Our university lab studies how two-legged robots balance and walk.
We need one pair of bipedal walking robot legs this year for our own experiments, without a torso.

1. Give each leg six powered axes: three at the hip, one at the knee, two at the ankle.
2. With legs straight, the hips stand at least 600 mm above the floor and the whole robot under 1.15 m. Target mass is 9 kg with computer and screen, so that one person can lift it.
3. From straight legs, each axis alone reaches at least: leg turned 25° out and 10° in; swung sideways 25° out and 15° in; thigh 70° forward and 25° back; knee 80°; toes 30° up and 15° down; foot tilted 15° each way.
4. Every axis moves at 55°/s or faster.
5. It stands on one leg for ten seconds with the knee bent about 30°, and for a moment holds its weight over the front edge of that foot, flat on the floor.
6. All joint angles are known at switch-on, before anything moves. The load at the thigh's forward swing, the knee and the ankle is measured, undisturbed by friction in the drives.
7. It carries our mini PC (111 wide, 48 deep, 115 mm high, 620 g, 19 V, two M3 threads 95 mm apart in its base) and our 7 inch touch display (166 x 116 mm, 250 g), readable by someone standing in front.
8. Power comes by cable from our 24 V, 20 A bench supply; mean power in walking is 80 W. A hand stop cuts the motors but leaves the computer running.
9. The gears last one million steps on a flat, dry indoor floor.
10. A motor controller can be changed with hand tools, and no sensor lead fits a wrong socket.
11. A small prototype workshop makes it and one person assembles it. There is no tooling for moulds or castings, and the shop can't cut carbon laminate.

---

**What the standing leg must hold**

I start from a mass estimate: pelvis with computer 2.4 kg, and for each leg a hip bracket with its drive 0.8, hip block 0.5, thigh 1.0, shin 1.1 and foot 0.4. That makes 2.4 + 2 x 3.8 = 10.0 kg, already a kilogram over target. I size the joints for 10 kg.

On one leg, the pelvis hangs 110 mm and the free leg 220 mm inboard of the standing hip: 9.81 x (2.4 x 0.11 + 3.8 x 0.22) = 10.8 N m of sideways moment. My fuller estimate, still to be tested, is 12 to 12.5 N m standing and 14.5 in a step. With the knee bent 35°, 7.5 kg acts 88 mm behind it, which makes 6.5 N m, or about 7 with the thigh's own weight. A step takes perhaps 9. With the weight at the front edge of the toe pads, 150 mm ahead of the ankle, the ankle needs 10 x 9.81 x 0.15 = 14.7 N m.

**Three hip axes through one point**

I could stack the hip drives one below another. A drive reaches 30 mm past its shaft on the side away from its motor, so even back to back the thigh's axis would drop 60 mm below the sideways one, and each lean would also carry it sideways. Instead all three axes meet in one point, 110 mm from the middle. The turning drive lies in the pelvis beam above; a bar and two cheeks hang from it; the hip block swings between the cheeks. Thigh and shin are 294 and 340 mm, which puts straight hips at 686 mm.

**Why the last reduction comes after the gearbox**

A 12 W, 24 V motor gives 0.018 N m. Through a 100:1 planetary gearbox alone that is 0.018 x 100 x 0.73 = 1.3 N m, far below 7. More planetary stages don't help, as a 32 mm gearbox bears only about 3 N m. A worm behind a fast gearbox loses too: the 20 W roll motor, at 0.036 N m, would give 0.036 x 5 x 0.9 x 30 x 0.45 = 2.2 N m.

So I put a 5:1 bevel pair after the 100:1 gearbox. It gives 346 times the motor's torque: 6.2 N m rated at hip pitch and knee, 12 at hip roll, with peaks of 14 and 20. It also turns the 83 mm long motor along the leg. In the 294 mm thigh one motor hangs from the hip and one stands up from the knee, each reaching about 120 mm from its axis, between plates 60 mm apart. The hip motor belongs to the hip block, so the thigh swings round it and is left open behind.

All six bevel units share one layout: 10 and 50 teeth, module 1, case-hardened, set by shims. A roll step loads the teeth with 14.5 / 0.0211 = 690 N and pushes the wheel sideways with about 245 N. The plate behind the wheel therefore has a 3 mm keel, milled in one piece with it. The pinion runs between a ball bearing and a needle bearing, so it doesn't overhang.

Turning the leg needs little torque. There a 5:1 gearbox and a 30:1 worm give 1.1 N m at 240°/s. The worm's lead angle is 4.1°, so it should hold without power.

**Measuring torque past the friction**

Motor current would include the losses of a 500:1 train. Instead the link rides freely on its shaft, and the shaft drives it only through a pinned lever and a beam load cell. The cell's far end has a pin in a slot 52.5 mm from the axis, so at 14 N m the cell carries 267 N, about half of its 50 kg rating. The slot lets the pin slide and turn, so the cell gets only a force square to the slot.

Encoders on the motors don't know the angle at switch-on. A potentiometer on each of the twelve joint axes does.

**An ankle pushed from the calf**

Two bevel units at the ankle would put their mass at the foot, and with the knee's motor each peaks at 14 N m, under the 14.7 needed. I hang two screw actuators behind the shin instead. They push or pull together to pitch the foot and work against each other to roll it, so both serve each axis. A Tr6 x 2 screw behind a 5:1 gearbox gives 89 N rated, and I allow 300 N at peak. The rods act 26 mm behind the ankle and 31 mm to each side: 2 x 300 x 0.026 = 15.6 N m in pitch, and 18 in roll. Pitch and roll together need about 43 mm of stroke; the rods have 55. Each rod end loads its own load cell on the foot.

**Plates, blocks and prints**

For one set I use 2.5 mm laser-cut 6061 plates with reamed bearing seats, small milled blocks, turned shafts, and PETG prints for covers, trays and sensor boxes. Printed links would be some thirty times softer than aluminium and would creep. Where bolts pass through bearing holders, sensor arms and the foot's ankle block, metal sleeves take their preload. Hardened dowels carry the bevel drives' torques; most of their holes are reamed through the mating pieces together, after the gears are shimmed.

The shin is a 22 x 1 mm tube. At 14 N m its plain wall sees 14,000 / 331 = 42 MPa, and I reckon with about three times that at the dowel holes. The sole is anodised aluminium, 210 x 116 mm, on four rubber feet.

**Supply, stop and leads**

Each axis has its own joint board with a motor bridge soldered on by two pin headers. Its four signal sockets differ in ways or pitch, so they can't be confused. One leg's five bridges at their current limits draw 2 x 1.5 + 1.8 + 2 x 2.2 = 9.2 A, behind a 10 A fuse. With both yaw motors at their limits (4.4 A), the other leg at its rated 4 A and the computer, the total is about 19 A.

The stop switch opens only the motors' rail. A suppressor holds that rail down when the limp legs drive their motors. Leads cross the joints in free loops.

**Building it up**

Yaw and bevel units are built first, each on its own shaft. The pelvis plates join the yaw units and the post; then come the brackets and roll units. The thigh plates close over the hip and knee units, the ankle is built on the shin tube, and the whole leg slides onto a block pinned on the roll shaft before the front cheek closes it. After the legs come the computer's carrier and the lifting stem, which the same two bolts hold on the post. Two bolts free each half of the roll and knee gear covers for greasing; the hip cover has a plugged hole.

**Against the brief**

1. Twelve powered axes: met.
2. Hips at 686 mm and height 1,050 mm to the top of the lifting eye, with straight legs: met. Mass: missed, about 10.2 kg against 9. One person can still lift that, so I ask the lab: may it stay, or shall I thin the plates and blocks and give up stiffness? The drives have no torque to spare for point 5, and whether thinning saves 1.2 kg is still to be worked out.
3. Ranges, each axis alone: met at each joint, with 30/15, 30/20, 80/30, 90, 35/20 and 20/20°. But the feet stand 104 mm apart and 15° in moves one about 176 mm, so the other leg must first stand aside; I ask the lab if that will do. Not all combine: the thigh plate meets the bracket at 25° out with 75° forward, and the ankle loses roll near its pitch ends. The controller must guard this.
4. Speed: met by calculation; the slowest, hip roll, makes 5,400 / 500 x 6 = 65°/s at rated load.
5. One leg for ten seconds: to be tested. The torques are within peak, but the knee takes 7 N m of 6.2 rated and roll up to 12.5 of 12, so the boards' mean-current limit must let that last ten seconds. The toe hold isn't shown: with the foot flat it takes 15.0 of 15.6 N m for 10.2 kg, on an allowed 300 N. The motors' torque at 2.2 A must be measured, and the rods moved farther behind the ankle if it's short. At 20° toes down the rods' lever shrinks to about 21 mm and gives only 13 N m.
6. Angles and loads: met by the layout; accuracy to be tested.
7. Computer and display: met; the computer's screws stand 95 mm apart, and the screen leans back 41°, which faces eyes 1.6 m up from 0.7 m away.
8. Hand stop: met. 20 A: met with one leg at peak, missed with both, at about 24 A; the controller must prevent that. 80 W mean: to be tested.
9. One million steps: to be tested. I estimate 1,900 MPa on the roll gears' flanks in a step, good for about two million steps but not for ever. That rests on a guessed load distribution, and the tooth roots' fatigue is still to be worked out; if either falls short, the roll units need larger teeth.
10. Changing a controller: met, with two screws to a board, though the two yaw boards lie under the computer, with about 40 mm for a short or angled screwdriver. Leads: met on each board, but missed between boards, as the four boards on a thigh, and the two on the pelvis, have like sockets. Labels won't stop a mix-up, and different plugs throughout would take twelve kinds, so each sensor lead must be cut short and tied beside its own board, where it reaches no other socket of its kind.
11. Workshop: met, with no moulds, castings or carbon; the heaviest group one person must hold is a 3 kg leg.

There are no brakes, so the robot folds when stopped and needs a hoist; a hand could be crushed between the links, so hip and knee need guards, which aren't drawn yet. The post carries an aluminium stem with a lifting eye above the screen, for an overhead line that catches the robot before it folds right down; from the pelvis plates the line would foul the screen. The screen has five screws, as the stem leaves no room to put on a sixth nut.

I choose a line that stretches 1 mm for every 25 N, with 60 mm of slack over straight legs, which leaves 30 mm in the walking crouch. Catching the robot's 100 N then takes 100 + √(100² + 2 x 25 x 100 x 60) = 657 N, and the knees stop at about 60°. If the line leans 20°, it pulls 225 N sideways. That makes 225 x 0.128 = 28.8 N m or 107 MPa in the 14 mm stem, and 225 x 0.27 = 61 N m or 131 MPa in the post; 6061-T6 yields at about 240. The bolt holes and the stem's sharp shoulder raise both stresses, by how much I must still work out; past yield, stem and post must be steel. The catch itself is to be tested. The lab needs a rail that bears 700 N and lets the line follow the robot; the line and its 6 mm shackle are left out of the model. The foot's load also passes through a printed frame, whose creep I must work out; if it would sag, its ankle block must be milled.

The model below has the stem, but not yet a lighter build, the guards or the sensor leads' final lengths and ties. Next I must:

1. get the lab's word on the mass and the inward swing, before release, as a lighter robot means other plates and blocks;
2. set the sensor leads' lengths and place their ties, which holds up only the wiring;
3. settle the toe hold, gear teeth, guards, foot frame and lifting stem, also before release.

design.py (build123d, millimetres) builds the pieces and their assembly, and ends with product, the parts list, where each made piece names the folder of its shop programs. Its other words: bodies: what moves as one, the first standing still; joins: how the copies of a body hold; joints: a tree, each at 0 in the pose drawn; stops: copies that meet at the end of a range; loops: pins that close a linkage; couples: gears, screws, belts and cables; cables: drawn only; order: each copy with the way it comes from, and how far; show: about six seconds of the product at work; yearly: how many are made in a year; spec: the ratings, loads, sizes and flows of such a product; drives: what moves each axis; balances: it walks, flies, swims or balances; tolerances: datums, sizes and fits that matter, by piece. Part 1 of 5:

FILE: design.py
"""Twelve-axis biped legs: plate links, worm hip yaw, bevel hip roll, hip pitch and knee, and two screw actuators on each ankle."""

import math
from collections import defaultdict
from contextlib import contextmanager
from functools import cache
from typing import NamedTuple

from build123d import *


# ---------------------------------------------------------------- sizes

HIP_X, THIGH, SHIN, ANKLE_Z = 110, 294, 340, 52.5
LEAN, CROUCH = 3.7, 17.5  # the legs lean inward; thigh forward, shin back
HIP_Z = ANKLE_Z + (THIGH + SHIN) * math.cos(math.radians(CROUCH)) * math.cos(math.radians(LEAN))
PELVIS_RISE = 67  # hip axes to the middle of the pelvis beam
RANGES = {"hip yaw": (-15, 30), "hip roll": (-20, 30), "hip pitch": (-30, 80), "knee": (0, 90), "ankle pitch": (-20, 35), "ankle roll": (-20, 20)}  # from straight legs
# Each range is one axis's own. The controller keeps the legs from meeting, and hip and ankle from the ends of pitch and roll at once

# Stock and threads
PLATE, TUBE_D, TUBE_WALL, LEAD_IN = 2.5, 22, 1, 0.3  # the knee's peak makes 42 MPa in the shin tube
PITCH = {2: 0.4, 2.5: 0.45, 3: 0.5, 4: 0.7, 5: 0.8, 16: 1}  # M16 is a fine thread
CLEAR = {2: 2.4, 2.2: 2.6, 2.9: 3.4, 3: 3.4, 4: 4.5, 5: 5.5}
PILOT = {2.2: 1.75, 2.9: 2.3}  # for tapping screws in prints
BEARINGS = {"6800": (10, 19, 5, 12.9), "686": (6, 13, 5, 8.2)}  # bore, outside, width, inner ring
THRUST = (5, 10, 4)  # thrust ball bearing F5-10M: bore, outside, height
NEEDLE, NEEDLE_SEAT, CUP_LIP = (5, 9, 9), 8.98, 0.8  # drawn cup needle bearing HK0509: bore, outside, width; its seat in light metal is 9 R6, with a lip under the cup
BUSH = (5, 7, 6)  # sintered bronze bush: bore, outside, length
SHIM = 0.5  # a pack of shims as drawn; it is made up between 0.2 and 0.8, in steps of 0.05
SEAT_PRESS = 0.01  # housing seats are this much under the outer ring
PIN_OVER, PIN_PRESS = 0.005, 0.01  # m6 dowels lie this much over their size; the piece that keeps a dowel is reamed this much under, its mate H7
PIN_SEAT = 3.5  # depth of a locating dowel's blind hole
# Pin holes of the kind "match" are drilled and reamed through these pieces together, screwed or clamped, with the shaft in its bearings and the mesh shimmed; the pin goes in last
REAMED_TOGETHER = {"Motor plate": ["Gear plate", "Thrust plate", "Hip plate", "Hip thrust plate"], "Unit spacer": ["Gear plate", "Thrust plate", "Thigh plate", "Rear cheek"],
                   "Rear trunnion": ["Hip plate", "Hip thrust plate"], "Front trunnion": ["Hip plate", "Hip thrust plate"], "Bracket bar": ["Rear cheek"], "Worm block": ["Yaw plate"],
                   "Shin tube": ["Knee clamp", "Actuator bracket", "Fork plate"], "Joint shaft": ["Bevel wheel", "Lever"], "Roll shaft": ["Bevel wheel", "Rear trunnion"],
                   "Yaw shaft": ["Worm wheel"], "Worm shaft": ["Worm"]}
WASHERS = {3: (3.2, 7, 0.5), 4: (4.3, 9, 0.8)}  # ISO 7089: bore, outside, thickness
FLANGE = 1  # of flanged bearings: thickness, and height over the outer ring

# Gearmotors: gearbox diameter and length, can diameter and length, cap diameter and height, ratio
GEARMOTORS = {"Pitch": (32, 34, 27.5, 38, 30, 11, 100), "Roll": (35, 34, 37, 55, 40, 16, 100), "Fast": (32, 20, 27.5, 38, 30, 11, 5)}
GEARBOX_PCD, GEARBOX_PILOT, OUTPUT_D, OUTPUT_FLAT, OUTPUT_LENGTH = 26, 16, 6, 2.5, 10.5  # face of the 32 mm series, ordered with a short shaft
PILOT_H, PILOT_PLAY = 2, 0.03
CAP_PCD, ENCODER_T = 22, 1.2

# Bevel unit: x along its shaft, z along its motor
MODULE, PINION_TEETH, WHEEL_TEETH, BEVEL_FACE, BEVEL_SHIFT, BACKLASH = 1, 10, 50, 8, 0.4, 0.12
WHEEL_WEB, PINION_TOE, NOSE_Z, NOSE_W = (6.5, 9.4), 17.4, (7, 16), 12  # from the cones' apex; the pinion's nose runs in a yoke of the motor plate
UNIT_IN, UNIT_FRONT, UNIT_BOTTOM, TRUNNION_T = 15.5, 32, -30, 6.5
UNIT_OUT = UNIT_IN + PLATE
UNIT_FLAT = (-17, 9)
UNIT_BOLT_Y, UNIT_BOLT_Z = UNIT_FRONT - TRUNNION_T / 2, (-13, 5)
MOTOR_PLATE_Y, MOTOR_PLATE_Z, MOTOR_PLATE_T, MOTOR_RING_T, RING_SPIGOT = 18, 25.5, 8, 3, 2
MOTOR_PLATE_TOP = MOTOR_PLATE_Z + MOTOR_PLATE_T
MOTOR_FACE, PINION_BEARING = MOTOR_PLATE_TOP + MOTOR_RING_T, MOTOR_PLATE_TOP - RING_SPIGOT - BEARINGS["6800"][2]
MOUNT_Y, MOUNT_PIN_Y, MOUNT_Z = 13.5, 4.5, MOTOR_PLATE_Z + MOTOR_PLATE_T / 2
SHAFT_D, SHOULDER_D, PIN_D, WHEEL_PIN, WHEEL_HUB_D = 10, 12.5, 3, -11.2, 18
SHAFT_SPAN, WAIST_D = UNIT_IN - FLANGE, 11.5  # to the inner faces of its bearings; its middle, which passes under the yoke
KEEL_T, KEEL_D, KEEL_W, KEEL_BORE = 3, 33, 30, 24  # inside the plate behind the wheel
TRUNNION_PIN_Z, TRUNNION_PIN_SEAT = sum(UNIT_BOLT_Z) / 2, 5.5
SEAM, LID = 0.3, 2  # seams run round the middle of the gear covers, and under the lids of sensor boxes and encoder caps

# Links that ride on a bevel unit's shaft
LINK_IN = 30
LINK_OUT = LINK_IN + PLATE
LINK_FACE = LINK_IN - FLANGE + BEARINGS["6800"][2]  # the outer face of a link's bearing, which is pressed in the plate itself
HOLDER_D, HOLDER_LUG, HOLDER_T, HOLDER_PCD, HOLDER_BORE, HOLDER_SLEEVE_D = 41, 1.2, 8, 33, 17.5, 5
HUB_D, HUB_PCD, HUB_ANGLES, LEVER_IN, LEVER_T, LEVER_PIN = 22, 16, (90, 225, 315), 39, 12, 24
CELL, CELL_LENGTH, CELL_HOLE, CELL_FREE = 12.7, 55, 20, 9.5  # beam load cell with one M5 at each end; its middle must lie free
CELL_Z, CELL_SEAT, LEVER_BACK, LEVER_TURN = -40.5, -3.3, 13, 9
YOKE_Y, CLAMP_Z, CLAMP_T = (-11, 8), (-45.5, -67), 7
ANCHOR_T, ANCHOR_PIN_D, ANCHOR_PIN_Z = 12, 6, -52.5  # the block on the cell's far end, and its pin
ANCHOR_PLATE_T, ANCHOR_SLOT, ANCHOR_DOWEL_Y = 4, (6.04, 1), -5.5  # the slot's width, and the pin's room along it each way

# Angle sensors
BOX, BOX_H, BOX_SCREWS, POT, POT_H, POT_SHAFT_D, POT_SHAFT = 23, 19, 20, 12.5, 9, 3, 11
ARM_H, ARM_WEB, ANKLE_ARM_H = 12, 6, 9
POT_PAD, POT_SQUEEZE = (10, 3), 0.6  # rubber pad between box and potentiometer
POT_GAP, POT_SCREW, ANKLE_POT_SCREW = 3.5, 7.5, 6.3  # from the box down to the shaft's end and to its set screw
KEY_WAY = 50  # degrees to each side in which an arm is open for that screw's key
# A potentiometer turns 300 degrees, and at mid-travel its flat faces away from its terminals; no joint takes it over 125 degrees from there

# Sleeves carry the screws' preload past the prints, which would creep
HIP_POST_D, ARM_SLEEVE_D, ARM_SLEEVE_HEAD, SLEEVE_PLAY = 7, 6, 7.6, 0.2

# Thigh (y, z from the hip axis)
THIGH_END = 22.5 - THIGH
THIGH_OUTLINE = [(22, 22, 20), (-10, 22, 22), (-48, -28, 45), (-18.5, THIGH_END, 3), (22, THIGH_END, 3), (22, -176, 3), (29, -170, 3), (30, -68, 20), (-1, -38, 12), (22, -9, 20)]
THIGH_SPACERS, SPACER_D = [(-30, -124), (-20, -188)], 8
THIGH_TRAY, TWIN_TRAY, TWIN_LUGS, SPARE_Z = (2, -131), (22.5, -217.5), [(16, -182), (16, -242)], -114

# Board trays
TRAY, TRAY_H, TRAY_WALL, TRAY_FLOOR, TRAY_SCREWS = (80, 46), 12, 2, 1.5, (73, 40)
BOARD, BOARD_T, BOARD_Z, BOARD_HOLES = (75, 41), 1.6, 7.5, [(0, -16.5), (0, 16.5)]
SOCKET_Y, SOCKET_Z = 7.5, 3  # sockets across the board, and their wires over it
SOCKET_PITCH, SOCKET_PINS = {"XH": 2.5, "PH": 2}, {"XH": 9.2, "PH": 6.25}  # JST XH and PH: pitch, and pins behind the mouth
SOCKETS = {"bus": (-1, 1, "XH", 4), "encoder": (-1, -1, "XH", 5), "pot": (1, 1, "XH", 3), "cell": (1, -1, "PH", 4)}  # end, side, series, ways; no plug fits another's socket
BRIDGE, BRIDGE_X, BRIDGE_RISE, HEADER_PITCH = (34, 27), -4, 9, 2.54
BRIDGE_HEADERS = [(-12.7, 0, 4), (12.7, -HEADER_PITCH / 2, 3)]  # place and ways; they differ, so the module fits one way round only

# Hip bracket (from the hip axes)
BAR_W, BAR_Z, BAR_T, CHEEK_IN, CHEEK_T, CHEEK_BOTTOM = 26, 36, 8, 33, 8, -13
FRONT_SCREW_X = 8.5  # one dowel between these screws locates the front cheek
REAR_SCREW_X, REAR_PIN_X = 4, 10  # the rear cheek takes the roll torque, so its dowels lie outside
KNEE_SPACER_T = LINK_IN - UNIT_OUT
ROLL_Y = CHEEK_IN + CHEEK_T + KNEE_SPACER_T + UNIT_OUT
ROLL_TRAY_Z = 76

# Yaw unit: u along its worm toward the middle, v forward
YAW_TURN, WORM_D, WORM_WHEEL_TEETH, WORM_WHEEL_T, YAW_PIN = 15, 14, 30, 8, 8.5  # worm and wheel
WORM_V = (WORM_D + MODULE * WORM_WHEEL_TEETH) / 2
YAW_IN, BLOCK_IN, BLOCK_T, BLOCK_W, BLOCK_SCREWS, BLOCK_PIN, ADAPTER_SCREWS = 14, 15, 8, 26, 9, 4, 10.3
YAW_OUT, BLOCK_OUT = YAW_IN + PLATE, BLOCK_IN + BLOCK_T
WORM_HALF, WORM_HUB = 9, BLOCK_IN - 0.5  # from the worm's middle to the ends of its thread and of its hub
YAW_FACE, YAW_BOLTS, YAW_FLANGE_D, YAW_FLANGE_T, YAW_FLANGE_SCREWS, WORM_PIN = 41, [(19, -17), (0, -24)], 24, 3.5, 12, 12
PELVIS_OUTLINE = [(105, -41, 4), (105, -15, 2), (95, -10, 4), (95, 10, 4), (109, 17, 2), (109, 29, 4), (76, 29, 15), (22, 62, 10)]
PELVIS_TRAY = (38, -1)  # the trays lie fore and aft

# Shin and ankle (y, z from the knee or the ankle axis)
BALL_X, BALL_Y, BALL_Z, BRACKET_T, BRACKET_RING = 31, 26, -186, 6, 37
BRACKET_BOLTS = [(42, 7.5), (42, 44.5), (13.5, 11.5)]
CLAMP_SCREW_Y, CLAMP_NOSE, SLIT = -18.5, (16, 23), 1.6
SPHERICAL = (16, 28, 9.5, 13, 23)  # bore, outside, outer width, ball width, ball
FORK_IN, FORK_R, FORK_Y, FORK_Z, FORK_BOLT_Y, FORK_BOLT_Z = 14, 10, 18.5, (28, 54), 14.2, (33, 49)
FORK_OUT, CROSS, CROSS_H, CROSS_PIN_D, CROSS_PIN_IN = FORK_IN + PLATE, 2 * (FORK_IN - FLANGE) - 1, 12, 6, 4
ANKLE_SCREWS, CLAMP_FLOOR, FORK_PIN_D, FORK_PIN_Z = (6, 24), 3, 4, 41
CLAMP_BACK, BRACKET_WALL, CHEEK_FOOT = 16, 4, (17, 19)

# Screw actuator (z from its ball
ACTUATOR_FACE, GUIDE_D, GUIDE_SEAT_D, GUIDE_END, GUIDE_HEAD_D, GUIDE_TOP, GUIDE_KEY = 40, 14.8, 16, -89, 18, 17.5, -82
GUIDE_WEB, GUIDE_THREAD, NUT_ROOM = (0, 7), (-11.5, -4.5), 12  # a thrust bearing lies on each side of the web, and the bush in it
NOSE_SCREW, NOSE_SEAT, NOSE_BORE, COLLAR_D, COLLAR_H, COLLAR_SCREW = 13.5, 10.7, 14.5, 21, 9, -2.4
COUPLING_D, COUPLING_Z, COUPLING_HUB, LEAD_TIP_D, LEAD_FLAT = 13, (19, 35), 5.5, 4, 1.5  # Oldham coupling, and the screw's end in it
ROD_D, ROD_LENGTH, ROD_EYE, ROD_BORE, LEAD, LEAD_D, LEAD_END, NUT_D, NUT_H = 11, 97, 20, 66, 2, 6, -73, 9, 12
KEY, KEY_RUN, GROOVE = (3, 3, 8), (24, 79), (3.1, 1.3)  # parallel key DIN 6885 A; where its middle stands on the rod at the two stops; width and depth of the rod's groove

# Foot (from the ankle axes, drawn for the right leg: -x is its outer side)
SOLE_TOP, SOLE_T, PAD_H = -45, PLATE, 5
SOLE_OUTLINE = [(-58, -151, 8), (58, -151, 8), (58, -125, 40), (30, 8, 30), (58, 42, 8), (58, 59, 8), (-58, 59, 8)]
SOLE_CORNERS = [(x, y) for x in (-50, 50) for y in (-143, 51)]
RIB_ROOT, RIB_END, RIB_W, RIB_R, BOSS_D, BOSS_H, FRAME_T = (17, -12), (38, -95), 12, 3, 16, 8, 10
EYE_Y, EYE_Z, EYE_W, LUG_T = 26, 8, 10, 10
EYE_WASHER, EYE_SCREW = (4.1, 9, 1), (4, 14, 7)  # hardened washer: bore, outside, thickness; shoulder screw: diameter, shoulder, thread
EYE_FACE = EYE_W / 2 + EYE_WASHER[2]
SIDE_CELL_TOP, HEEL_CELL_Y, HEEL_CELL_X, HEEL_CELL_TOP = -10, 46, -1, 3
SIDE_CELL_Y, FRAME_TOP = EYE_Y - CELL_HOLE, SOLE_TOP + FRAME_T
SEAT_W, SEAT_FOOT, SEAT_END, SEAT_SCREWS, SEAT_LIP = 13, 9.5, 30, (-4, 24), 6.5  # under the cells, from their middles

# Computer and screen (z from the floor)
POST_D, POST_Y, POST_TOP, POST_BOLTS, POST_SCREW_X = 20, 44, 882, (817, 867), 5
POST_BORE = (16, 150)
POST_CLAMP_T, POST_CLAMP_X = 8, 15.5  # under the top plate
STEM_D, STEM_COLLAR, STEM_ENDS, STEM_EYE = (15.8, 14), (19, 2), (-75, 138), (6.5, 10)  # in the post and above it; its collar lies on the post; the eye's hole, and the thickness there
COMPUTER, COMPUTER_Y, COMPUTER_Z, COMPUTER_SCREWS = (111, 48, 115), 5, 852, 95
CARRIER_Y, CARRIER_T, CARRIER_Z = 29, 4, (800, 948)
CARRIER_WINDOW, CARRIER_WINDOW_AT, SOCKET_GAP = (24, 34), (30, 824), 16  # behind the computer, and the open back of the post's socket
MASTER, MASTER_Y, MASTER_Z, MASTER_HOLES = (110, 120), 60, 882, (100, 110)
MASTER_TERMINALS, MASTER_USB, BUS_X, RIBBON_AT = (45, 33.5, 17.5, 6, -5.5, -17), (-29.5, -45), (10, -10), (-32, -52)
IMU, IMU_AT, IMU_PINS, IMU_RISE = (27, 20), (-30, -24), (-8.9, 8.9), 2.5
SCREEN, SCREEN_AT, SCREEN_TILT, SCREEN_WINDOW, SCREEN_T, SCREEN_GAP = (182, 122), (0, -16, 948), 41, (162, 96), 3, 6
SCREEN_SCREWS = [(x, y) for x in (-77, 0, 77) for y in (-54, 54) if x or y < 0]  # the lifting stem stands behind the sixth place
SCREEN_SOCKET = 88.5
SCREEN_BACK = 2 * SCREEN_T + BOARD_T + SCREEN_GAP
STAY_X, STAY_T, STAY_Z, STAY_SCREWS, STAY_SCREEN_SCREWS = 40, 10, 912, (919, 940), (-25, 5)
SWITCH_AT, SWITCH_BOX, SWITCH_TILT, SWITCH_LEADS = (-100, 28, 814), (21, 16, 27), 18, 4.5

# Cable ties, spiral wrap, and the lay of twisted pairs
TIE_W, TIE_T, WRAP_D, SPACER_TIE, LAY = 3, 1, 5, 17, 32
SHIN_TIES = [(-88, 180), (-135, 235), (-218, 345), (-252, 0)]  # height, and the bundle's angle from the outer side
TIE_MOUNT, MOUNT_BAR, MOUNT_BAR_Z, MOUNT_PITCH = (18, 10, 1.2), 2, 3.4, 37  # stick-on base; the bar that the tie goes round; two on a tray's wall

X, Y, Z = Vector(1, 0, 0), Vector(0, 1, 0), Vector(0, 0, 1)
UP, DOWN, SUB, BOTH = (Align.CENTER, Align.CENTER, Align.MIN), (Align.CENTER, Align.CENTER, Align.MAX), Mode.SUBTRACT, (-1, 1)


# ---------------------------------------------------------------- sketches and features


def frame(at=(0, 0, 0), z=Z, x=None):
    return Location(Plane(at, x_dir=x, z_dir=z))


def polar(r, degrees):
    return (r * math.cos(math.radians(degrees)), r * math.sin(math.radians(degrees)))


def circle_of(pcd, count, first=0):
    return [polar(pcd / 2, first + 360 * k / count) for k in range(count)]


def corners(w, h):
    return [(i * w / 2, j * h / 2) for i in BOTH for j in BOTH]


def turned_by(points, degrees):
    c, s = polar(1, degrees)
    return [(x * c - y * s, x * s + y * c) for x, y in points]


def level(points, z):
    return [(x, y, z) for x, y in points]


def mirrored(half):
    """An outline from its +x half."""
    return [*half, *((-p[0], *p[1:]) for p in half[::-1] if p[0])]


def outline(points):
    """A polygon; a third number rounds that corner."""
    with BuildSketch() as shape:
        Polygon(*(p[:2] for p in points), align=None)
        for x, y, r in (p for p in points if len(p) > 2):
            fillet(shape.vertices().sort_by_distance((x, y, 0))[0], r)
    return shape.sketch


def discs(points, d):
    with BuildSketch() as shape, Locations(*points):
        Circle(d / 2)
    return shape.sketch


def link(a, da, b, db):
    """Two discs and the band between them."""
    way = math.degrees(math.atan2(b[1] - a[1], b[0] - a[0]))
    off = math.degrees(math.acos((da - db) / 2 / math.dist(a, b)))
    rim = lambda p, d, side: tuple(u + v for u, v in zip(p, polar(d / 2, way + side * off)))
    with BuildSketch() as shape:
        Polygon(rim(a, da, -1), rim(b, db, -1), rim(b, db, 1), rim(a, da, 1), align=None)
        add([discs([a], da), discs([b], db)])
    return shape.sketch


def pad(sketch, start, end, plane=Plane.XY, mode=Mode.ADD):
    """Extrudes a sketch between two heights over a plane."""
    extrude(plane.offset(start) * sketch, end - start, dir=plane.z_dir, mode=mode)


def turn(profile, mode=Mode.ADD):
    """Revolves (diameter, z) points about z."""
    revolve(Plane.XZ * outline([(d / 2, z) for d, z in profile]), Axis.Z, mode=mode)


def block(x, y, z, mode=Mode.ADD):
    with Locations((min(x), min(y), min(z))):
        Box(*(abs(b - a) for a, b in (x, y, z)), align=Align.MIN, mode=mode)


class Holes(NamedTuple):
    """kind: cut (with the outline, or printed), drill, tap, ream, match (reamed with its mates), seat (bored, with a shoulder) or flat (a counterbore)."""

    kind: str
    d: float
    at: list
    depth: float
    along: Vector = -Z
    blind: bool = False

    @property
    def core(self):
        return round(self.d - PITCH[self.d], 2) if self.kind == "tap" else round(self.d - 0.2, 1) if self.kind in ("ream", "match") else self.d

    @property
    def drilled(self):
        return self.depth + self.blind * (3 * PITCH[self.d] if self.kind == "tap" else 1 if self.kind in ("ream", "match") else 0)


def tight(d=PIN_D):
    """The hole that keeps a dowel."""
    return round(d - PIN_PRESS, 2)


def drill(*table):
    for h in table:
        with Locations(*(frame(p, h.along) for p in h.at)):
            Cylinder(h.d / 2, h.depth, align=UP, mode=SUB)
            if h.kind in ("ream", "seat") and h.d > 4:
                Cone(h.d / 2 + LEAD_IN, h.d / 2, LEAD_IN, align=UP, mode=SUB)
            if h.blind:
                Cylinder(h.core / 2, h.drilled, align=UP, mode=SUB)
                with Locations((0, 0, h.drilled)):
                    Cone(h.core / 2, 0, 0.3 * h.core, align=UP, mode=SUB)


def through(d, points, t=PLATE, kind="cut"):
    return Holes(kind, d, level(points, t), t)


GEARBOX_HOLES = circle_of(GEARBOX_PCD, 4, 45)
CAP_HOLES = circle_of(CAP_PCD, 3, 60)
MOUNT, MOUNT_PINS = ([(s * y, MOUNT_Z) for s in BOTH] for y in (MOUNT_Y, MOUNT_PIN_Y))
UNIT_BOLTS = [(s * UNIT_BOLT_Y, z) for s in BOTH for z in UNIT_BOLT_Z]
HOLDER_HOLES, HUB_HOLES = circle_of(HOLDER_PCD, 3, 90), [polar(HUB_PCD / 2, a) for a in HUB_ANGLES]
ANCHOR_HOLES = [(YOKE_Y[1], z) for z in CLAMP_Z]
ANCHOR_PIN, ANCHOR_DOWEL = (CELL_SEAT + ANCHOR_T / 2, ANCHOR_PIN_Z), [(ANCHOR_DOWEL_Y, ANCHOR_PIN_Z)]
TRUNNION_PINS = [(s * UNIT_BOLT_Y, TRUNNION_PIN_Z) for s in BOTH]
YOKE_HOLES = [(y, z) for y in YOKE_Y for z in CLAMP_Z]
FORK_BOLTS = [(s * FORK_BOLT_Y, z) for s in BOTH for z in FORK_BOLT_Z]
ANKLE_HOLES = [(s * ANKLE_SCREWS[0], ANKLE_SCREWS[1]) for s in BOTH]
YAW_ARM_BOLTS = turned_by(MOUNT, 90)
CELL_X = LEVER_IN + LEVER_T / 2
BIG, SMALL = BEARINGS["6800"], BEARINGS["686"]
BIG_SEAT, SMALL_SEAT = (round(size[1] - SEAT_PRESS, 2) for size in BEARINGS.values())


# ---------------------------------------------------------------- plates


def plate(sketch, holes, t=PLATE):
    with BuildPart() as part:
        extrude(sketch, t)
        drill(*holes)
    return part.part


def on_pelvis(points):
    """Points of the yaw units, on both sides of the pelvis."""
    return [(s * (HIP_X - u), -v) for s in BOTH for u, v in turned_by(points, YAW_TURN)]


def block_screws(side):
    return [(side * (BLOCK_IN + BLOCK_T / 2), WORM_V + s * BLOCK_SCREWS) for s in BOTH]


PELVIS_HOLES = [through(CLEAR[3], on_pelvis(YAW_BOLTS + block_screws(1)))]
PELVIS_TRAY_SCREWS = [(s * (PELVIS_TRAY[0] + x), PELVIS_TRAY[1] + y) for s in BOTH for y, x in corners(*TRAY_SCREWS) if x < 0 or y > 0]  # the fourth corner lies over a gearbox
POST_CLAMP_SCREWS = [(s * POST_CLAMP_X, POST_Y) for s in BOTH]
PELVIS_TOP_HOLES = [*PELVIS_HOLES, through(POST_D + 0.3, [(0, POST_Y)]), through(CLEAR[3], PELVIS_TRAY_SCREWS + POST_CLAMP_SCREWS)]
PELVIS_BOTTOM_HOLES = [*PELVIS_HOLES, through(CLEAR[4], [(s * POST_SCREW_X, POST_Y) for s in BOTH])]


def make_pelvis_top_plate():
    return plate(outline(mirrored(PELVIS_OUTLINE)), PELVIS_TOP_HOLES)


def make_pelvis_bottom_plate():
    return plate(outline(mirrored(PELVIS_OUTLINE)), PELVIS_BOTTOM_HOLES)


YAW_REAR = [(24, -21, 4), (4, -29, 6), (-8, -29, 6), (-34, -18, 4), (-34, 17.5, 4)]
YAW_FRONT = WORM_V + 14
BLOCK_PINS = [(s * (BLOCK_IN + BLOCK_T / 2), WORM_V + BLOCK_PIN) for s in BOTH]
YAW_PLATE_HOLES = [through(BIG_SEAT, [(0, 0)], kind="ream"), through(2, BLOCK_PINS, kind="match"), through(CLEAR[3], YAW_BOLTS + YAW_ARM_BOLTS + block_screws(1) + block_screws(-1))]


def make_yaw_plate():
    return plate(outline([*YAW_REAR, (-24, 17.5, 1.5), (-24, YAW_FRONT, 5), (24, YAW_FRONT, 5)]), YAW_PLATE_HOLES)


UNIT_EDGE = UNIT_FRONT + 0.3  # the plates stand a little past the trunnions
UNIT_OUTLINE = [(14, UNIT_BOTTOM, 4), (UNIT_EDGE, UNIT_FLAT[0], 3), (UNIT_EDGE, UNIT_FLAT[1], 3), (MOTOR_PLATE_Y, MOTOR_PLATE_Z)]
GEAR_PLATE_OUTLINE = mirrored([*UNIT_OUTLINE, (MOTOR_PLATE_Y, MOTOR_PLATE_TOP, 2)])
GEAR_PLATE_HOLES = [through(BIG_SEAT, [(0, 0)], kind="ream"), through(PIN_D, MOUNT_PINS, kind="match"), through(CLEAR[3], UNIT_BOLTS + MOUNT)]
HIP_PLATE_HOLES = [*GEAR_PLATE_HOLES, through(PIN_D, TRUNNION_PINS, kind="match")]


def make_gear_plate():
    return plate(outline(GEAR_PLATE_OUTLINE), GEAR_PLATE_HOLES)


def make_hip_plate():
    """Dowelled to both trunnions: the roll torque, 645 N at peak, makes 90 MPa in a dowel and in its hole."""
    return plate(outline(GEAR_PLATE_OUTLINE), HIP_PLATE_HOLES)


PIVOT_HOLES = [through(BIG_SEAT, [(0, 0)], kind="ream"), through(CLEAR[3], HOLDER_HOLES)]
THIGH_TRAY_SCREWS = [(THIGH_TRAY[0] + y, THIGH_TRAY[1] + z) for z, y in corners(*TRAY_SCREWS)]
SPARE_HOLES = [(THIGH_TRAY[0] + s * TRAY_SCREWS[1] / 2, SPARE_Z) for s in BOTH]
THIGH_HOLES = [*PIVOT_HOLES, through(CLEAR[4], THIGH_SPACERS), through(PIN_D, [(y, z - THIGH) for y, z in MOUNT_PINS], kind="match"),
               through(PIN_D, turned_by(ANCHOR_DOWEL, -LEVER_TURN), kind="ream"),
               through(CLEAR[3], turned_by(ANCHOR_HOLES, -LEVER_TURN) + THIGH_TRAY_SCREWS + SPARE_HOLES + TWIN_LUGS + [(y, z - THIGH) for y, z in MOUNT])]


def make_thigh_plate():
    return plate(outline(THIGH_OUTLINE), THIGH_HOLES)


CLAMP_Y = (YOKE_Y[0] - 4.5, YOKE_Y[1] + 5)
YOKE_PLATE_HOLES = [*PIVOT_HOLES, through(PIN_D, ANCHOR_DOWEL, kind="ream"), through(CLEAR[3], YOKE_HOLES)]


def make_yoke_plate():
    end = CLAMP_Z[1] - 4.5
    with BuildSketch() as shape:
        add(link((0, 0), HOLDER_D + 1, (sum(CLAMP_Y) / 2, CLAMP_Z[0]), CLAMP_Y[1] - CLAMP_Y[0] - 0.4))
        add(outline([(CLAMP_Y[0], -20), (CLAMP_Y[0], end, 2), (CLAMP_Y[1], end, 2), (CLAMP_Y[1], -20)]))
    return plate(shape.sketch, YOKE_PLATE_HOLES)


FORK_PLATE_HOLES = [through(SMALL_SEAT, [(0, 0)], kind="ream"), through(FORK_PIN_D, [(0, FORK_PIN_Z)], kind="match"), through(CLEAR[3], FORK_BOLTS), through(3, ANKLE_HOLES, kind="tap")]


def make_fork_plate():
    return plate(outline(mirrored([(FORK_R, -FORK_R, FORK_R - 0.5), (FORK_R, 19, 8), (FORK_Y, FORK_Z[0], 4), (FORK_Y, FORK_Z[1], 2)])), FORK_PLATE_HOLES)


FOOT_CHEEK_HOLES = [through(SMALL_SEAT, [(0, 0)], kind="ream"), through(CLEAR[3], ANKLE_HOLES)]


def make_foot_cheek():
    side, (wide, step), end = FORK_R + 0.5, CHEEK_FOOT, ANKLE_SCREWS[1] + 5
    return plate(outline(mirrored([(side, -FORK_R, FORK_R), (side, step, 3), (wide, step, 2), (wide, end, 2)])), FOOT_CHEEK_HOLES)


ROLL_TRAY_SCREWS = [(x, ROLL_TRAY_Z + z) for z, x in corners(*TRAY_SCREWS)]
BOARD_PLATE_HOLES = [through(CLEAR[3], MOUNT + ROLL_TRAY_SCREWS + [(s * 10, ROLL_TRAY_Z + 18) for s in BOTH])]


def make_board_plate():
    return plate(outline(mirrored([(TRAY[1] / 2 + 2, MOUNT_Z - 5, 2), (TRAY[1] / 2 + 2, ROLL_TRAY_Z + TRAY[0] / 2 + 1, 2)])), BOARD_PLATE_HOLES)


RIB_SCREWS = [(s * RIB_END[0], RIB_END[1]) for s in BOTH]
SEAT_HOLES = [(-BALL_X, SIDE_CELL_Y + u) for u in SEAT_SCREWS] + [(HEEL_CELL_X + u, HEEL_CELL_Y) for u in SEAT_SCREWS]
SOLE_HOLES = [through(CLEAR[4], SOLE_CORNERS + SEAT_HOLES, SOLE_T), through(CLEAR[3], RIB_SCREWS, SOLE_T)]


def make_sole():
    return plate(outline(SOLE_OUTLINE), SOLE_HOLES, SOLE_T)


SCREEN_FRAME_HOLES = [through(CLEAR[3], SCREEN_SCREWS, SCREEN_T)]
STAY_HOLES = [(s * STAY_X, y) for s in BOTH for y in STAY_SCREEN_SCREWS]
SCREEN_BACK_HOLES = [through(CLEAR[3], SCREEN_SCREWS + STAY_HOLES, SCREEN_T)]


def make_screen_frame():
    with BuildSketch() as shape:
        RectangleRounded(*SCREEN, 10)
        RectangleRounded(*SCREEN_WINDOW, 1, mode=SUB)
    return plate(shape.sketch, SCREEN_FRAME_HOLES, SCREEN_T)


def make_screen_back():
    with BuildSketch() as shape:
        RectangleRounded(*SCREEN, 10)
        RectangleRounded(2 * STAY_X - 20, SCREEN_WINDOW[1] - 12, 5, mode=SUB)  # lets the display's heat out
    return plate(shape.sketch, SCREEN_BACK_HOLES, SCREEN_T)


JOINT_BOARD_HOLES = [through(2.7, BOARD_HOLES, BOARD_T)]
MASTER_BOARD_HOLES = [through(3.2, corners(*MASTER_HOLES), BOARD_T)]


def make_joint_board():
    return plate(outline([(x * BOARD[0] / 2, y * BOARD[1] / 2) for x, y in mirrored([(1, -1), (1, 1)])]), JOINT_BOARD_HOLES, BOARD_T)


def make_master_board():
    return plate(outline([(x * MASTER[0] / 2, y * MASTER[1] / 2) for x, y in mirrored([(1, -1), (1, 1)])]), MASTER_BOARD_HOLES, BOARD_T)


# ---------------------------------------------------------------- milled pieces


def oblong(x, y):
    return outline([(x[0], y[0]), (x[1], y[0]), (x[1], y[1]), (x[0], y[1])])


def from_both_sides(kind, d, half, points, depth):
    """Blind holes in the faces at x = -half and +half; points are (y, z)."""
    return [Holes(kind, d, [(s * half, y, z) for y, z in points], depth, -s * X, True) for s in BOTH]


THRUST_PLATE_T = PLATE + KEEL_T
THRUST_PLATE_HOLES = [Holes("flat", KEEL_BORE, [(0, 0, THRUST_PLATE_T)], KEEL_T), through(BIG_SEAT, [(0, 0)], kind="seat"), through(PIN_D, MOUNT_PINS, kind="match"), through(CLEAR[3], UNIT_BOLTS + MOUNT, kind="drill")]
HIP_THRUST_PLATE_HOLES = [*THRUST_PLATE_HOLES, through(PIN_D, TRUNNION_PINS, kind="match")]


def thrust_plate(holes):
    """The side plate behind the wheel. A keel inside the cover carries the wheel's thrust to the motor plate, and gives 0.06 mm under the 245 N of a roll step."""
    with BuildPart() as part:
        extrude(outline(GEAR_PLATE_OUTLINE), PLATE)
        extrude(discs([(0, 0)], KEEL_D) + outline(mirrored([(KEEL_D / 2, 0), (KEEL_W / 2, MOTOR_PLATE_Z - 0.3, 2)])), THRUST_PLATE_T)
        drill(*holes)
    return part.part


def make_thrust_plate():
    return thrust_plate(THRUST_PLATE_HOLES)


def make_hip_thrust_plate():
    return thrust_plate(HIP_THRUST_PLATE_HOLES)


YOKE_Z = NOSE_Z[0] - CUP_LIP
MOTOR_PLATE_H, YOKE_H = MOTOR_PLATE_TOP - YOKE_Z, MOTOR_PLATE_Z - YOKE_Z
MOTOR_PLATE_HOLES = [Holes("seat", BIG_SEAT, [(0, 0, MOTOR_PLATE_H)], MOTOR_PLATE_TOP - PINION_BEARING), Holes("flat", 16, [(0, 0, MOTOR_PLATE_H)], MOTOR_PLATE_TOP - NOSE_Z[1]),
                     Holes("seat", NEEDLE_SEAT, [(0, 0, NOSE_Z[1] - YOKE_Z)], NEEDLE[2]), through(NEEDLE[0] + 2, [(0, 0)], MOTOR_PLATE_H, "drill"),
                     Holes("drill", CLEAR[3], level(GEARBOX_HOLES, MOTOR_PLATE_H), MOTOR_PLATE_T),
                     *from_both_sides("tap", 3, UNIT_IN, [(y, z - YOKE_Z) for y, z in MOUNT], 9),
                     *from_both_sides("match", tight(), UNIT_IN, [(y, z - YOKE_Z) for y, z in MOUNT_PINS], PIN_SEAT)]


def make_motor_plate():
    # The pinion runs between a ball bearing in the plate and a needle bearing in the yoke under it
    with BuildPart() as part:
        pad(oblong((-UNIT_IN, UNIT_IN), (-MOTOR_PLATE_Y, MOTOR_PLATE_Y)), YOKE_H, MOTOR_PLATE_H)
        pad(discs([(0, 0)], NOSE_W) + oblong((0, SHAFT_SPAN - 2 * SHIM), (-NOSE_W / 2, NOSE_W / 2)), 0, YOKE_H)
        drill(*MOTOR_PLATE_HOLES)
    return part.part


UNIT_SPACER_HOLES = [through(CLEAR[3], MOUNT, KNEE_SPACER_T, "drill"), through(PIN_D, MOUNT_PINS, KNEE_SPACER_T, "match")]


def make_unit_spacer():
    """Carries a bevel unit's torque to its link by two screws and two dowels; metal, as a print would creep."""
    y, z = MOUNT_Y + 5.5, (MOUNT_Z - 7, MOUNT_Z + 6.5)
    return plate(outline(mirrored([(y, z[0], 4), (y, z[1], 4)])), UNIT_SPACER_HOLES, KNEE_SPACER_T)


TRUNNION_SIDES = [*from_both_sides("tap", 3, UNIT_IN, [(z, TRUNNION_T / 2) for z in UNIT_BOLT_Z], 7.5), *from_both_sides("match", tight(), UNIT_IN, [(TRUNNION_PIN_Z, TRUNNION_T / 2)], TRUNNION_PIN_SEAT + 0.5)]
FRONT_TRUNNION_HOLES = [Holes("flat", SMALL[0] + 0.1, [(0, 0, TRUNNION_T)], 1.5), through(4, [(0, 0)], TRUNNION_T, "tap"), *TRUNNION_SIDES]
REAR_TRUNNION_HOLES = [through(SHAFT_D, [(0, 0)], TRUNNION_T, "ream"), Holes("match", tight(), [(0, UNIT_FLAT[1], TRUNNION_T / 2)], UNIT_FLAT[1] - UNIT_FLAT[0], -Y), *TRUNNION_SIDES]


def make_front_trunnion():
    return plate(oblong((-UNIT_IN, UNIT_IN), UNIT_FLAT), FRONT_TRUNNION_HOLES, TRUNNION_T)


def make_rear_trunnion():
    return plate(oblong((-UNIT_IN, UNIT_IN), UNIT_FLAT), REAR_TRUNNION_HOLES, TRUNNION_T)


YAW_FLANGE_HOLES = corners(YAW_FLANGE_SCREWS, YAW_FLANGE_SCREWS)
BAR_SINK, BAR_TOP = 3.3, BAR_Z + BAR_T
FRONT_SCREWS, REAR_SCREWS, REAR_PINS = ([(s * x, BAR_Z + BAR_T / 2) for s in BOTH] for x in (FRONT_SCREW_X, REAR_SCREW_X, REAR_PIN_X))
FRONT_PINS, BAR_PIN_DEPTH = [(0, BAR_Z + BAR_T / 2)], 8.5


def bar_end(side, kind, d, points, depth):
    return Holes(kind, d, [(x, side * CHEEK_IN, BAR_T / 2) for x, _ in points], depth, -side * Y, True)


# It hangs upside down, so its +y end is the front
BAR_HOLES = [through(8, [(0, 0)], BAR_T, "ream"), Holes("flat", 6, level(YAW_FLANGE_HOLES, BAR_T), BAR_SINK), through(CLEAR[3], YAW_FLANGE_HOLES, BAR_T, "drill"),
             bar_end(1, "tap", 3, FRONT_SCREWS, 9), bar_end(1, "ream", tight(), FRONT_PINS, BAR_PIN_DEPTH), bar_end(-1, "tap", 4, REAR_SCREWS, 9.5), bar_end(-1, "match", tight(), REAR_PINS, BAR_PIN_DEPTH)]


def make_bracket_bar():
    return plate(oblong((-BAR_W / 2, BAR_W / 2), (-CHEEK_IN, CHEEK_IN)), BAR_HOLES, BAR_T)


FRONT_CHEEK_HOLES = [Holes("seat", SMALL_SEAT, [(0, 0, CHEEK_T)], SMALL[2]), through(10.5, [(0, 0)], CHEEK_T, "drill"), through(CLEAR[3], FRONT_SCREWS, CHEEK_T, "drill"),
                     Holes("flat", 6, level(FRONT_SCREWS, CHEEK_T), BAR_SINK), Holes("ream", PIN_D, level(FRONT_PINS, 0), PIN_SEAT + 0.5, Z, True)]
REAR_CHEEK_HOLES = [Holes("seat", BIG_SEAT, [(0, 0, CHEEK_T)], BIG[2]), through(16, [(0, 0)], CHEEK_T, "flat"), through(CLEAR[4], REAR_SCREWS, CHEEK_T, "drill"), through(CLEAR[3], MOUNT, CHEEK_T, "drill"),
                    through(PIN_D, REAR_PINS + MOUNT_PINS, CHEEK_T, "match")]


def make_front_cheek():
    return plate(oblong((-BAR_W / 2, BAR_W / 2), (CHEEK_BOTTOM, BAR_TOP)), FRONT_CHEEK_HOLES, CHEEK_T)


def make_rear_cheek():
    ear = MOUNT_Y + 4
    return plate(outline(mirrored([(BAR_W / 2, CHEEK_BOTTOM, 4), (BAR_W / 2, MOUNT_Z - 14, 6), (ear, MOUNT_Z - 4, 4), (ear, MOUNT_Z + 4, 4), (BAR_W / 2, BAR_TOP)])), REAR_CHEEK_HOLES, CHEEK_T)


ADAPTER_HOLES = [(0, s * ADAPTER_SCREWS) for s in BOTH]
WORM_BLOCK_HOLES = [Holes("seat", SMALL_SEAT, [(0, 0, BLOCK_T)], SMALL[2]), through(10.5, [(0, 0)], BLOCK_T, "drill"), through(CLEAR[2.2], ADAPTER_HOLES, BLOCK_T, "drill"),
                    Holes("flat", 4.6, level(ADAPTER_HOLES, 0), 2.2, Z),
                    *(Holes("tap", 3, [(i * BLOCK_SCREWS, s * YAW_IN, BLOCK_T / 2) for i in BOTH], 7, -s * Y, True) for s in BOTH),
                    *(Holes("match", tight(2), [(BLOCK_PIN, s * YAW_IN, BLOCK_T / 2)], PIN_SEAT, -s * Y, True) for s in BOTH)]


def make_worm_block():
    return plate(oblong((-BLOCK_W / 2, BLOCK_W / 2), (-YAW_IN, YAW_IN)), WORM_BLOCK_HOLES, BLOCK_T)


def cell_screw(end, back):
    return Holes("drill", CLEAR[5], [(back, CELL_Z + end * CELL_HOLE, LEVER_T / 2)], back - CELL_SEAT, -X)


LEVER_HOLES = [through(SHAFT_D, [(0, 0)], LEVER_T, "ream"), through(CLEAR[3], HUB_HOLES, LEVER_T, "drill"), cell_screw(1, LEVER_BACK),
               Holes("match", tight(), [(LEVER_BACK, 0, LEVER_T / 2)], LEVER_BACK - CELL_SEAT + CELL, -X)]


def make_lever():
    front, step, end = CELL_SEAT - CELL, CELL_Z + CELL_LENGTH / 2 + 2.2, CELL_Z + CELL_FREE
    return plate(outline([(front, 12.5), (front, step), (CELL_SEAT, step, 2.1), (CELL_SEAT, end), (LEVER_BACK, end), (LEVER_BACK, 12.5, 9)]), LEVER_HOLES, LEVER_T)


ANCHOR_BACK = CELL_SEAT + ANCHOR_T
ANCHOR_BLOCK_HOLES = [through(tight(ANCHOR_PIN_D), [ANCHOR_PIN], LEVER_T, "ream"), cell_screw(-1, ANCHOR_BACK)]


def make_anchor():
    """Screwed to the cell's far end. Its pin slides and turns in the anchor plate's slot, so the cell takes only a force square to the link: 267 N at 14 N m."""
    top, seat, end = ANCHOR_PIN_Z + ANCHOR_T / 2, CELL_Z - CELL_FREE, CELL_Z - CELL_LENGTH / 2
    return plate(outline([(CELL_SEAT, end), (ANCHOR_BACK, end), (ANCHOR_BACK, top, 3), (CELL_SEAT + 3, top), (CELL_SEAT, seat)]), ANCHOR_BLOCK_HOLES, LEVER_T)


ANCHOR_SLOT_ENDS = [(ANCHOR_PIN[0], ANCHOR_PIN_Z + s * ANCHOR_SLOT[1]) for s in BOTH]
HIP_ANCHOR_HOLES, KNEE_ANCHOR_HOLES = ([through(tight(), ANCHOR_DOWEL, ANCHOR_PLATE_T, "ream"), through(d, ANCHOR_HOLES, ANCHOR_PLATE_T, kind)] for d, kind in ((3, "tap"), (CLEAR[3], "drill")))


def anchor_plate(holes):
    """It lies flat on its link under the anchor; a dowel on the line of the pin's force takes that force to the link."""
    with BuildSketch() as shape:
        Polygon(*ANCHOR_HOLES, *ANCHOR_DOWEL, align=None)
        offset(amount=4)
        add(link(ANCHOR_SLOT_ENDS[0], ANCHOR_SLOT[0], ANCHOR_SLOT_ENDS[1], ANCHOR_SLOT[0]), mode=SUB)
    return plate(shape.sketch, holes, ANCHOR_PLATE_T)


def make_hip_anchor_plate():
    return anchor_plate(HIP_ANCHOR_HOLES)


def make_knee_anchor_plate():
    return anchor_plate(KNEE_ANCHOR_HOLES)


def clamp_holes(t, d=TUBE_D):
    """The tube's bore, and the screw across the slit."""
    at = [(-CLAMP_NOSE[0] / 2, CLAMP_SCREW_Y, t / 2)]
    return [through(d, [(0, 0)], t, "seat"), Holes("drill", CLEAR[3], at, CLAMP_NOSE[0] / 2, X), Holes("tap", 3, [(0, CLAMP_SCREW_Y, t / 2)], CLAMP_NOSE[0] / 2, X)]


def slit(t):
    block((-SLIT / 2, SLIT / 2), (-CLAMP_NOSE[1], 0), (0, t), SUB)


KNEE_CLAMP_HOLES = [*clamp_holes(CLAMP_T), *from_both_sides("tap", 3, LINK_IN, [(y, CLAMP_T / 2) for y in YOKE_Y], 10),
                    Holes("match", tight(), [(0, CLAMP_BACK, CLAMP_T / 2)], CLAMP_BACK - TUBE_D / 2 + 0.5, -Y)]


def make_knee_clamp():
    nose, relief = CLAMP_NOSE[0] / 2, CLAMP_SCREW_Y + 5
    with BuildPart() as part:
        extrude(outline(mirrored([(nose, -CLAMP_NOSE[1], 1.5), (nose, relief, 2.1), (nose + 6, relief, 2.1), (nose + 12, CLAMP_Y[0], 3), (LINK_IN, CLAMP_Y[0]), (LINK_IN, CLAMP_Y[1]), (14, CLAMP_Y[1], 6), (7, CLAMP_BACK, 6)])), CLAMP_T)
        drill(*KNEE_CLAMP_HOLES)
        slit(CLAMP_T)
    return part.part


POST_CLAMP_EARS = [(s * POST_CLAMP_X, 0) for s in BOTH]
POST_CLAMP_HOLES = [*clamp_holes(POST_CLAMP_T, POST_D), through(3, POST_CLAMP_EARS, POST_CLAMP_T, "tap")]


def make_post_clamp():
    """Drawn shut on the post, then screwed under the top plate, so that both plates hold the head."""
    with BuildSketch() as shape:
        add([discs([(0, 0)], POST_D + 2 * BRACKET_WALL), discs(POST_CLAMP_EARS, 8), outline(mirrored([(CLAMP_NOSE[0] / 2, -CLAMP_NOSE[1], 1.5), (CLAMP_NOSE[0] / 2, 0)]))])
        offset(amount=2.2)
        offset(amount=-2.2)
    with BuildPart() as part:
        extrude(shape.sketch, POST_CLAMP_T)
        drill(*POST_CLAMP_HOLES)
        slit(POST_CLAMP_T)
    return part.part


BALLS = [(s * BALL_X, BALL_Y) for s in BOTH]

BRACKET_SCREWS = [(s * x, y) for s in BOTH for x, y in BRACKET_BOLTS] + [(0, BALL_Y + 2)]
BRACKET_HOLES = [*clamp_holes(BRACKET_T), Holes("seat", SPHERICAL[1], level(BALLS, BRACKET_T), SPHERICAL[2] / 2), through(SPHERICAL[1] - 2, BALLS, BRACKET_T, "flat"), through(CLEAR[3], BRACKET_SCREWS, BRACKET_T, "drill"),
                 Holes("match", tight(), [(TUBE_D / 2 + BRACKET_WALL, 0, BRACKET_T / 2)], BRACKET_WALL + 0.5, -X)]


def make_actuator_bracket():
    """One of two like halves, which close over the spherical bearings."""
    nose = CLAMP_NOSE[0] / 2
    with BuildSketch() as shape:
        add([discs(BALLS, BRACKET_RING), discs(BRACKET_SCREWS, 8.4), discs([(0, 0)], TUBE_D + 2 * BRACKET_WALL)])
        add(outline(mirrored([(nose, -CLAMP_NOSE[1], 1.5), (nose, 0), (BRACKET_BOLTS[2][0], BRACKET_BOLTS[2][1]), (BALL_X, BALL_Y), (BALL_X, BALL_Y + 10)])))
        offset(amount=2.2)
        offset(amount=-2.2)
    with BuildPart() as part:
        extrude(shape.sketch, BRACKET_T)
        drill(*BRACKET_HOLES)
        slit(BRACKET_T)
    return part.part


CROSS_HOLES = [Holes("ream", CROSS_PIN_D, [tuple(way * (CROSS / 2) + Z * (CROSS_H / 2))], CROSS, -way) for way in (X, Y)]


def make_ankle_cross():
    return plate(outline([(x * CROSS / 2, y * CROSS / 2, 5) for x, y in mirrored([(1, -1), (1, 1)])]), CROSS_HOLES, CROSS_H)


def eye_holes(at, t, along):
    """The shoulder screw's thread, and the seat of its shoulder."""
    return [Holes("ream", EYE_SCREW[0], [at], EYE_SCREW[1] - EYE_W - EYE_WASHER[2] + 0.5, along, True), Holes("tap", EYE_SCREW[0], [at], t, along)]


LUG_W, LUG_BASE = 16, 4
SIDE_LUG_HOLES = [Holes("drill", CLEAR[5], [(0, 0, LUG_W / 2)], LUG_BASE, Y), *eye_holes((EYE_FACE, EYE_Z - SIDE_CELL_TOP, LUG_W / 2), LUG_T, X)]
HEEL_LUG_W, HEEL_LUG_H = 2 * (BALL_X - EYE_FACE - HEEL_CELL_X - CELL_HOLE), 2 * (EYE_Z - HEEL_CELL_TOP)
HEEL_LUG_HOLES = [*eye_holes((0, 0, HEEL_LUG_W), HEEL_LUG_W, -Z), Holes("drill", CLEAR[5], [(HEEL_CELL_Y - EYE_Y, HEEL_LUG_H / 2, HEEL_LUG_W / 2)], HEEL_LUG_H, -Y)]


def make_side_lug():
    """Carries the outer rod end on the free end of the side cell."""
    face, top = EYE_FACE, EYE_Z - SIDE_CELL_TOP + 5
    return plate(outline([(-face, 0), (face + LUG_T, 0), (face + LUG_T, top, 2), (face, top), (face, LUG_BASE, 2.1), (-face, LUG_BASE)]), SIDE_LUG_HOLES, LUG_W)


def make_heel_lug():
    """Carries the inner rod end on the free end of the heel cell."""
    r, end = HEEL_LUG_H / 2, HEEL_CELL_Y - EYE_Y + CELL / 2
    return plate(outline([(-r, -r, r - 0.5), (end, -r), (end, r), (-r, r, r - 0.5)]), HEEL_LUG_HOLES, HEEL_LUG_W)


def seat_holes(height):
    return [Holes("drill", CLEAR[5], [(-CELL_HOLE, 0, SEAT_W / 2)], height, Y), Holes("tap", 4, [(u, 0, SEAT_W / 2) for u in SEAT_SCREWS], SEAT_FOOT, Y)]


def seat_outline(height):
    """Holds a foot cell by its fixed end, and reaches out under its load."""
    return outline([(-CELL_LENGTH / 2, 0), (SEAT_END, 0), (SEAT_END, SEAT_FOOT, 2), (-CELL_FREE, SEAT_FOOT, 2.1), (-CELL_FREE, height), (-CELL_LENGTH / 2, height)])


SIDE_SEAT_H, HEEL_SEAT_H = (top - CELL - FRAME_TOP for top in (SIDE_CELL_TOP, HEEL_CELL_TOP))
SIDE_CELL_SEAT_HOLES, HEEL_CELL_SEAT_HOLES = seat_holes(SIDE_SEAT_H), seat_holes(HEEL_SEAT_H)


def make_side_cell_seat():
    return plate(seat_outline(SIDE_SEAT_H), SIDE_CELL_SEAT_HOLES, SEAT_W)


def make_heel_cell_seat():
    # The rod pulls this cell sideways too, so a lip at its end keeps it from turning on its screw
    end, relief = -CELL_LENGTH / 2, 4.2
    with BuildSketch() as shape:
        add([seat_outline(HEEL_SEAT_H), oblong((end - SEAT_LIP, end), (0, HEEL_SEAT_H + SEAT_LIP))])
        add(link((end, HEEL_SEAT_H + relief / 2), relief, (end + 1, HEEL_SEAT_H + relief / 2), relief), mode=SUB)
    return plate(shape.sketch, HEEL_CELL_SEAT_HOLES, SEAT_W)


# ---------------------------------------------------------------- turned pieces: (diameter, z) from the lower end up


def revolved(outside, bore=(), holes=()):
    """bore: (diameter, z) from the top down."""
    with BuildPart() as part:
        turn([*outside, *(bore or [(0, outside[-1][1]), (0, outside[0][1])])])
        drill(*holes)
    return part.part


def starts(d, z, c=0.5):
    return [(d - 2 * c, z), (d, z + c)]


def ends(d, z, c=0.5):
    return [(d, z - c), (d - 2 * c, z)]


def cross_pin(z, d=SHAFT_D, pin=PIN_D):
    return Holes("match", pin, [(d / 2, 0, z)], d, -X)


def pot_socket(box, way=X, d=SHAFT_D, screw=3, depth=POT_SCREW):
    """The potentiometer's shaft goes into the end, and a set screw from that side bears on its flat."""
    return [Holes("drill", POT_SHAFT_D + 0.1, [(0, 0, box - POT_GAP)], POT_SHAFT - POT_GAP + 0.5, -Z, True), Holes("tap", screw, [tuple(way * (d / 2) + Z * (box - depth))], d / 2, -way)]


def bevel_shaft(start, box):
    return [*starts(SHAFT_D, start), (SHAFT_D, -WHEEL_WEB[0]), (WAIST_D, -WHEEL_WEB[0]), (WAIST_D, SHAFT_SPAN - SHIM), (SHAFT_D, SHAFT_SPAN - SHIM), *ends(SHAFT_D, box - POT_GAP)]


JOINT_SHAFT = bevel_shaft(-LEVER_IN - LEVER_T, LINK_OUT + ARM_H)
JOINT_SHAFT_HOLES = [cross_pin(WHEEL_PIN), cross_pin(-CELL_X), *pot_socket(LINK_OUT + ARM_H)]
ROLL_SHAFT = bevel_shaft(UNIT_FRONT - TRUNNION_T - ROLL_Y, UNIT_OUT + ARM_H)
ROLL_SHAFT_HOLES = [cross_pin(WHEEL_PIN), cross_pin(UNIT_BOLT_Y - ROLL_Y), *pot_socket(UNIT_OUT + ARM_H, Y)]
YAW_SEAT, YAW_BOX = BAR_TOP - PELVIS_RISE, YAW_OUT + ARM_H
YAW_SHAFT = [*starts(8, YAW_SEAT - 4), (8, YAW_SEAT), (YAW_FLANGE_D, YAW_SEAT), (YAW_FLANGE_D, YAW_SEAT + YAW_FLANGE_T), (SHOULDER_D, YAW_SEAT + YAW_FLANGE_T),
             (SHOULDER_D, FLANGE - YAW_IN - BIG[2]), (SHAFT_D, FLANGE - YAW_IN - BIG[2]), *ends(SHAFT_D, YAW_BOX - POT_GAP)]
YAW_SHAFT_HOLES = [cross_pin(YAW_PIN), Holes("tap", 3, level(YAW_FLANGE_HOLES, YAW_SEAT), YAW_FLANGE_T, Z), *pot_socket(YAW_BOX, Y)]


def make_joint_shaft():
    return revolved(JOINT_SHAFT, holes=JOINT_SHAFT_HOLES)


def make_roll_shaft():
    return revolved(ROLL_SHAFT, holes=ROLL_SHAFT_HOLES)


def make_yaw_shaft():
    return revolved(YAW_SHAFT, holes=YAW_SHAFT_HOLES)


WORM_HEAD_D, WORM_SHOULDER_D, WORM_STUD, WORM_SPAN = 11, 8, 8.5, BLOCK_OUT - SMALL[2]  # the span runs to the inner faces of its bearings
WORM_END, WORM_JOURNAL_D = 0.3 - BLOCK_OUT, SMALL[0] - 0.02  # the outer journal is a sliding fit, and ends short of its bearing's face, so that the nut clamps the ring
WORM_THREAD = (WORM_END - WORM_STUD, WORM_END - 1.1)
WORM_SHAFT = [*starts(4, WORM_THREAD[0]), (4, WORM_END), *starts(WORM_JOURNAL_D, WORM_END, 0.3), (WORM_JOURNAL_D, 0.5 - WORM_SPAN), (SMALL[0], 1 - WORM_SPAN), (SMALL[0], BLOCK_OUT),
              (WORM_SHOULDER_D, BLOCK_OUT), (WORM_SHOULDER_D, BLOCK_OUT + 0.5), (WORM_HEAD_D, BLOCK_OUT + 0.5), *ends(WORM_HEAD_D, YAW_FACE - 3)]
WORM_SET_SCREW = YAW_FACE - 7.5
WORM_SHAFT_HOLES = [cross_pin(WORM_PIN, SMALL[0], 2), Holes("drill", OUTPUT_D + 0.1, [(0, 0, YAW_FACE - 3)], OUTPUT_LENGTH - 2.8, -Z, True), Holes("tap", 3, [(WORM_HEAD_D / 2, 0, WORM_SET_SCREW)], WORM_HEAD_D / 2, -X)]


def make_worm_shaft():
    return revolved(WORM_SHAFT, holes=WORM_SHAFT_HOLES)


def worm_spacer(length):
    return [*starts(WORM_SHOULDER_D, 0, 0.1), *ends(WORM_SHOULDER_D, length, 0.1)], [through(SMALL[0] + 0.1, [(0, 0)], length, "drill")]


SHORT_WORM_SPACER, SHORT_WORM_SPACER_HOLES = worm_spacer(WORM_SPAN - WORM_HUB)
LONG_WORM_SPACER, LONG_WORM_SPACER_HOLES = worm_spacer(WORM_SPAN - WORM_HALF)


def make_short_worm_spacer():
    """The shaft's nut clamps both inner rings, both spacers and the worm against the shaft's head."""
    return revolved(SHORT_WORM_SPACER, holes=SHORT_WORM_SPACER_HOLES)


def make_long_worm_spacer():
    return revolved(LONG_WORM_SPACER, holes=LONG_WORM_SPACER_HOLES)


HUB = [(SHOULDER_D, LINK_FACE), (SHOULDER_D, LINK_FACE + 0.5), (HUB_D, LINK_FACE + 0.5), *ends(HUB_D, LEVER_IN, 0.3)]
HUB_DRILLED = [Holes("ream", SHAFT_D, [(0, 0, LEVER_IN)], LEVER_IN - LINK_FACE), Holes("tap", 3, level(HUB_HOLES, LEVER_IN), LEVER_IN - LINK_FACE - 0.5)]


def make_drive_hub():
    """Lengthens the lever's seat on the shaft, and bears on the link's bearing."""
    return revolved(HUB, holes=HUB_DRILLED)
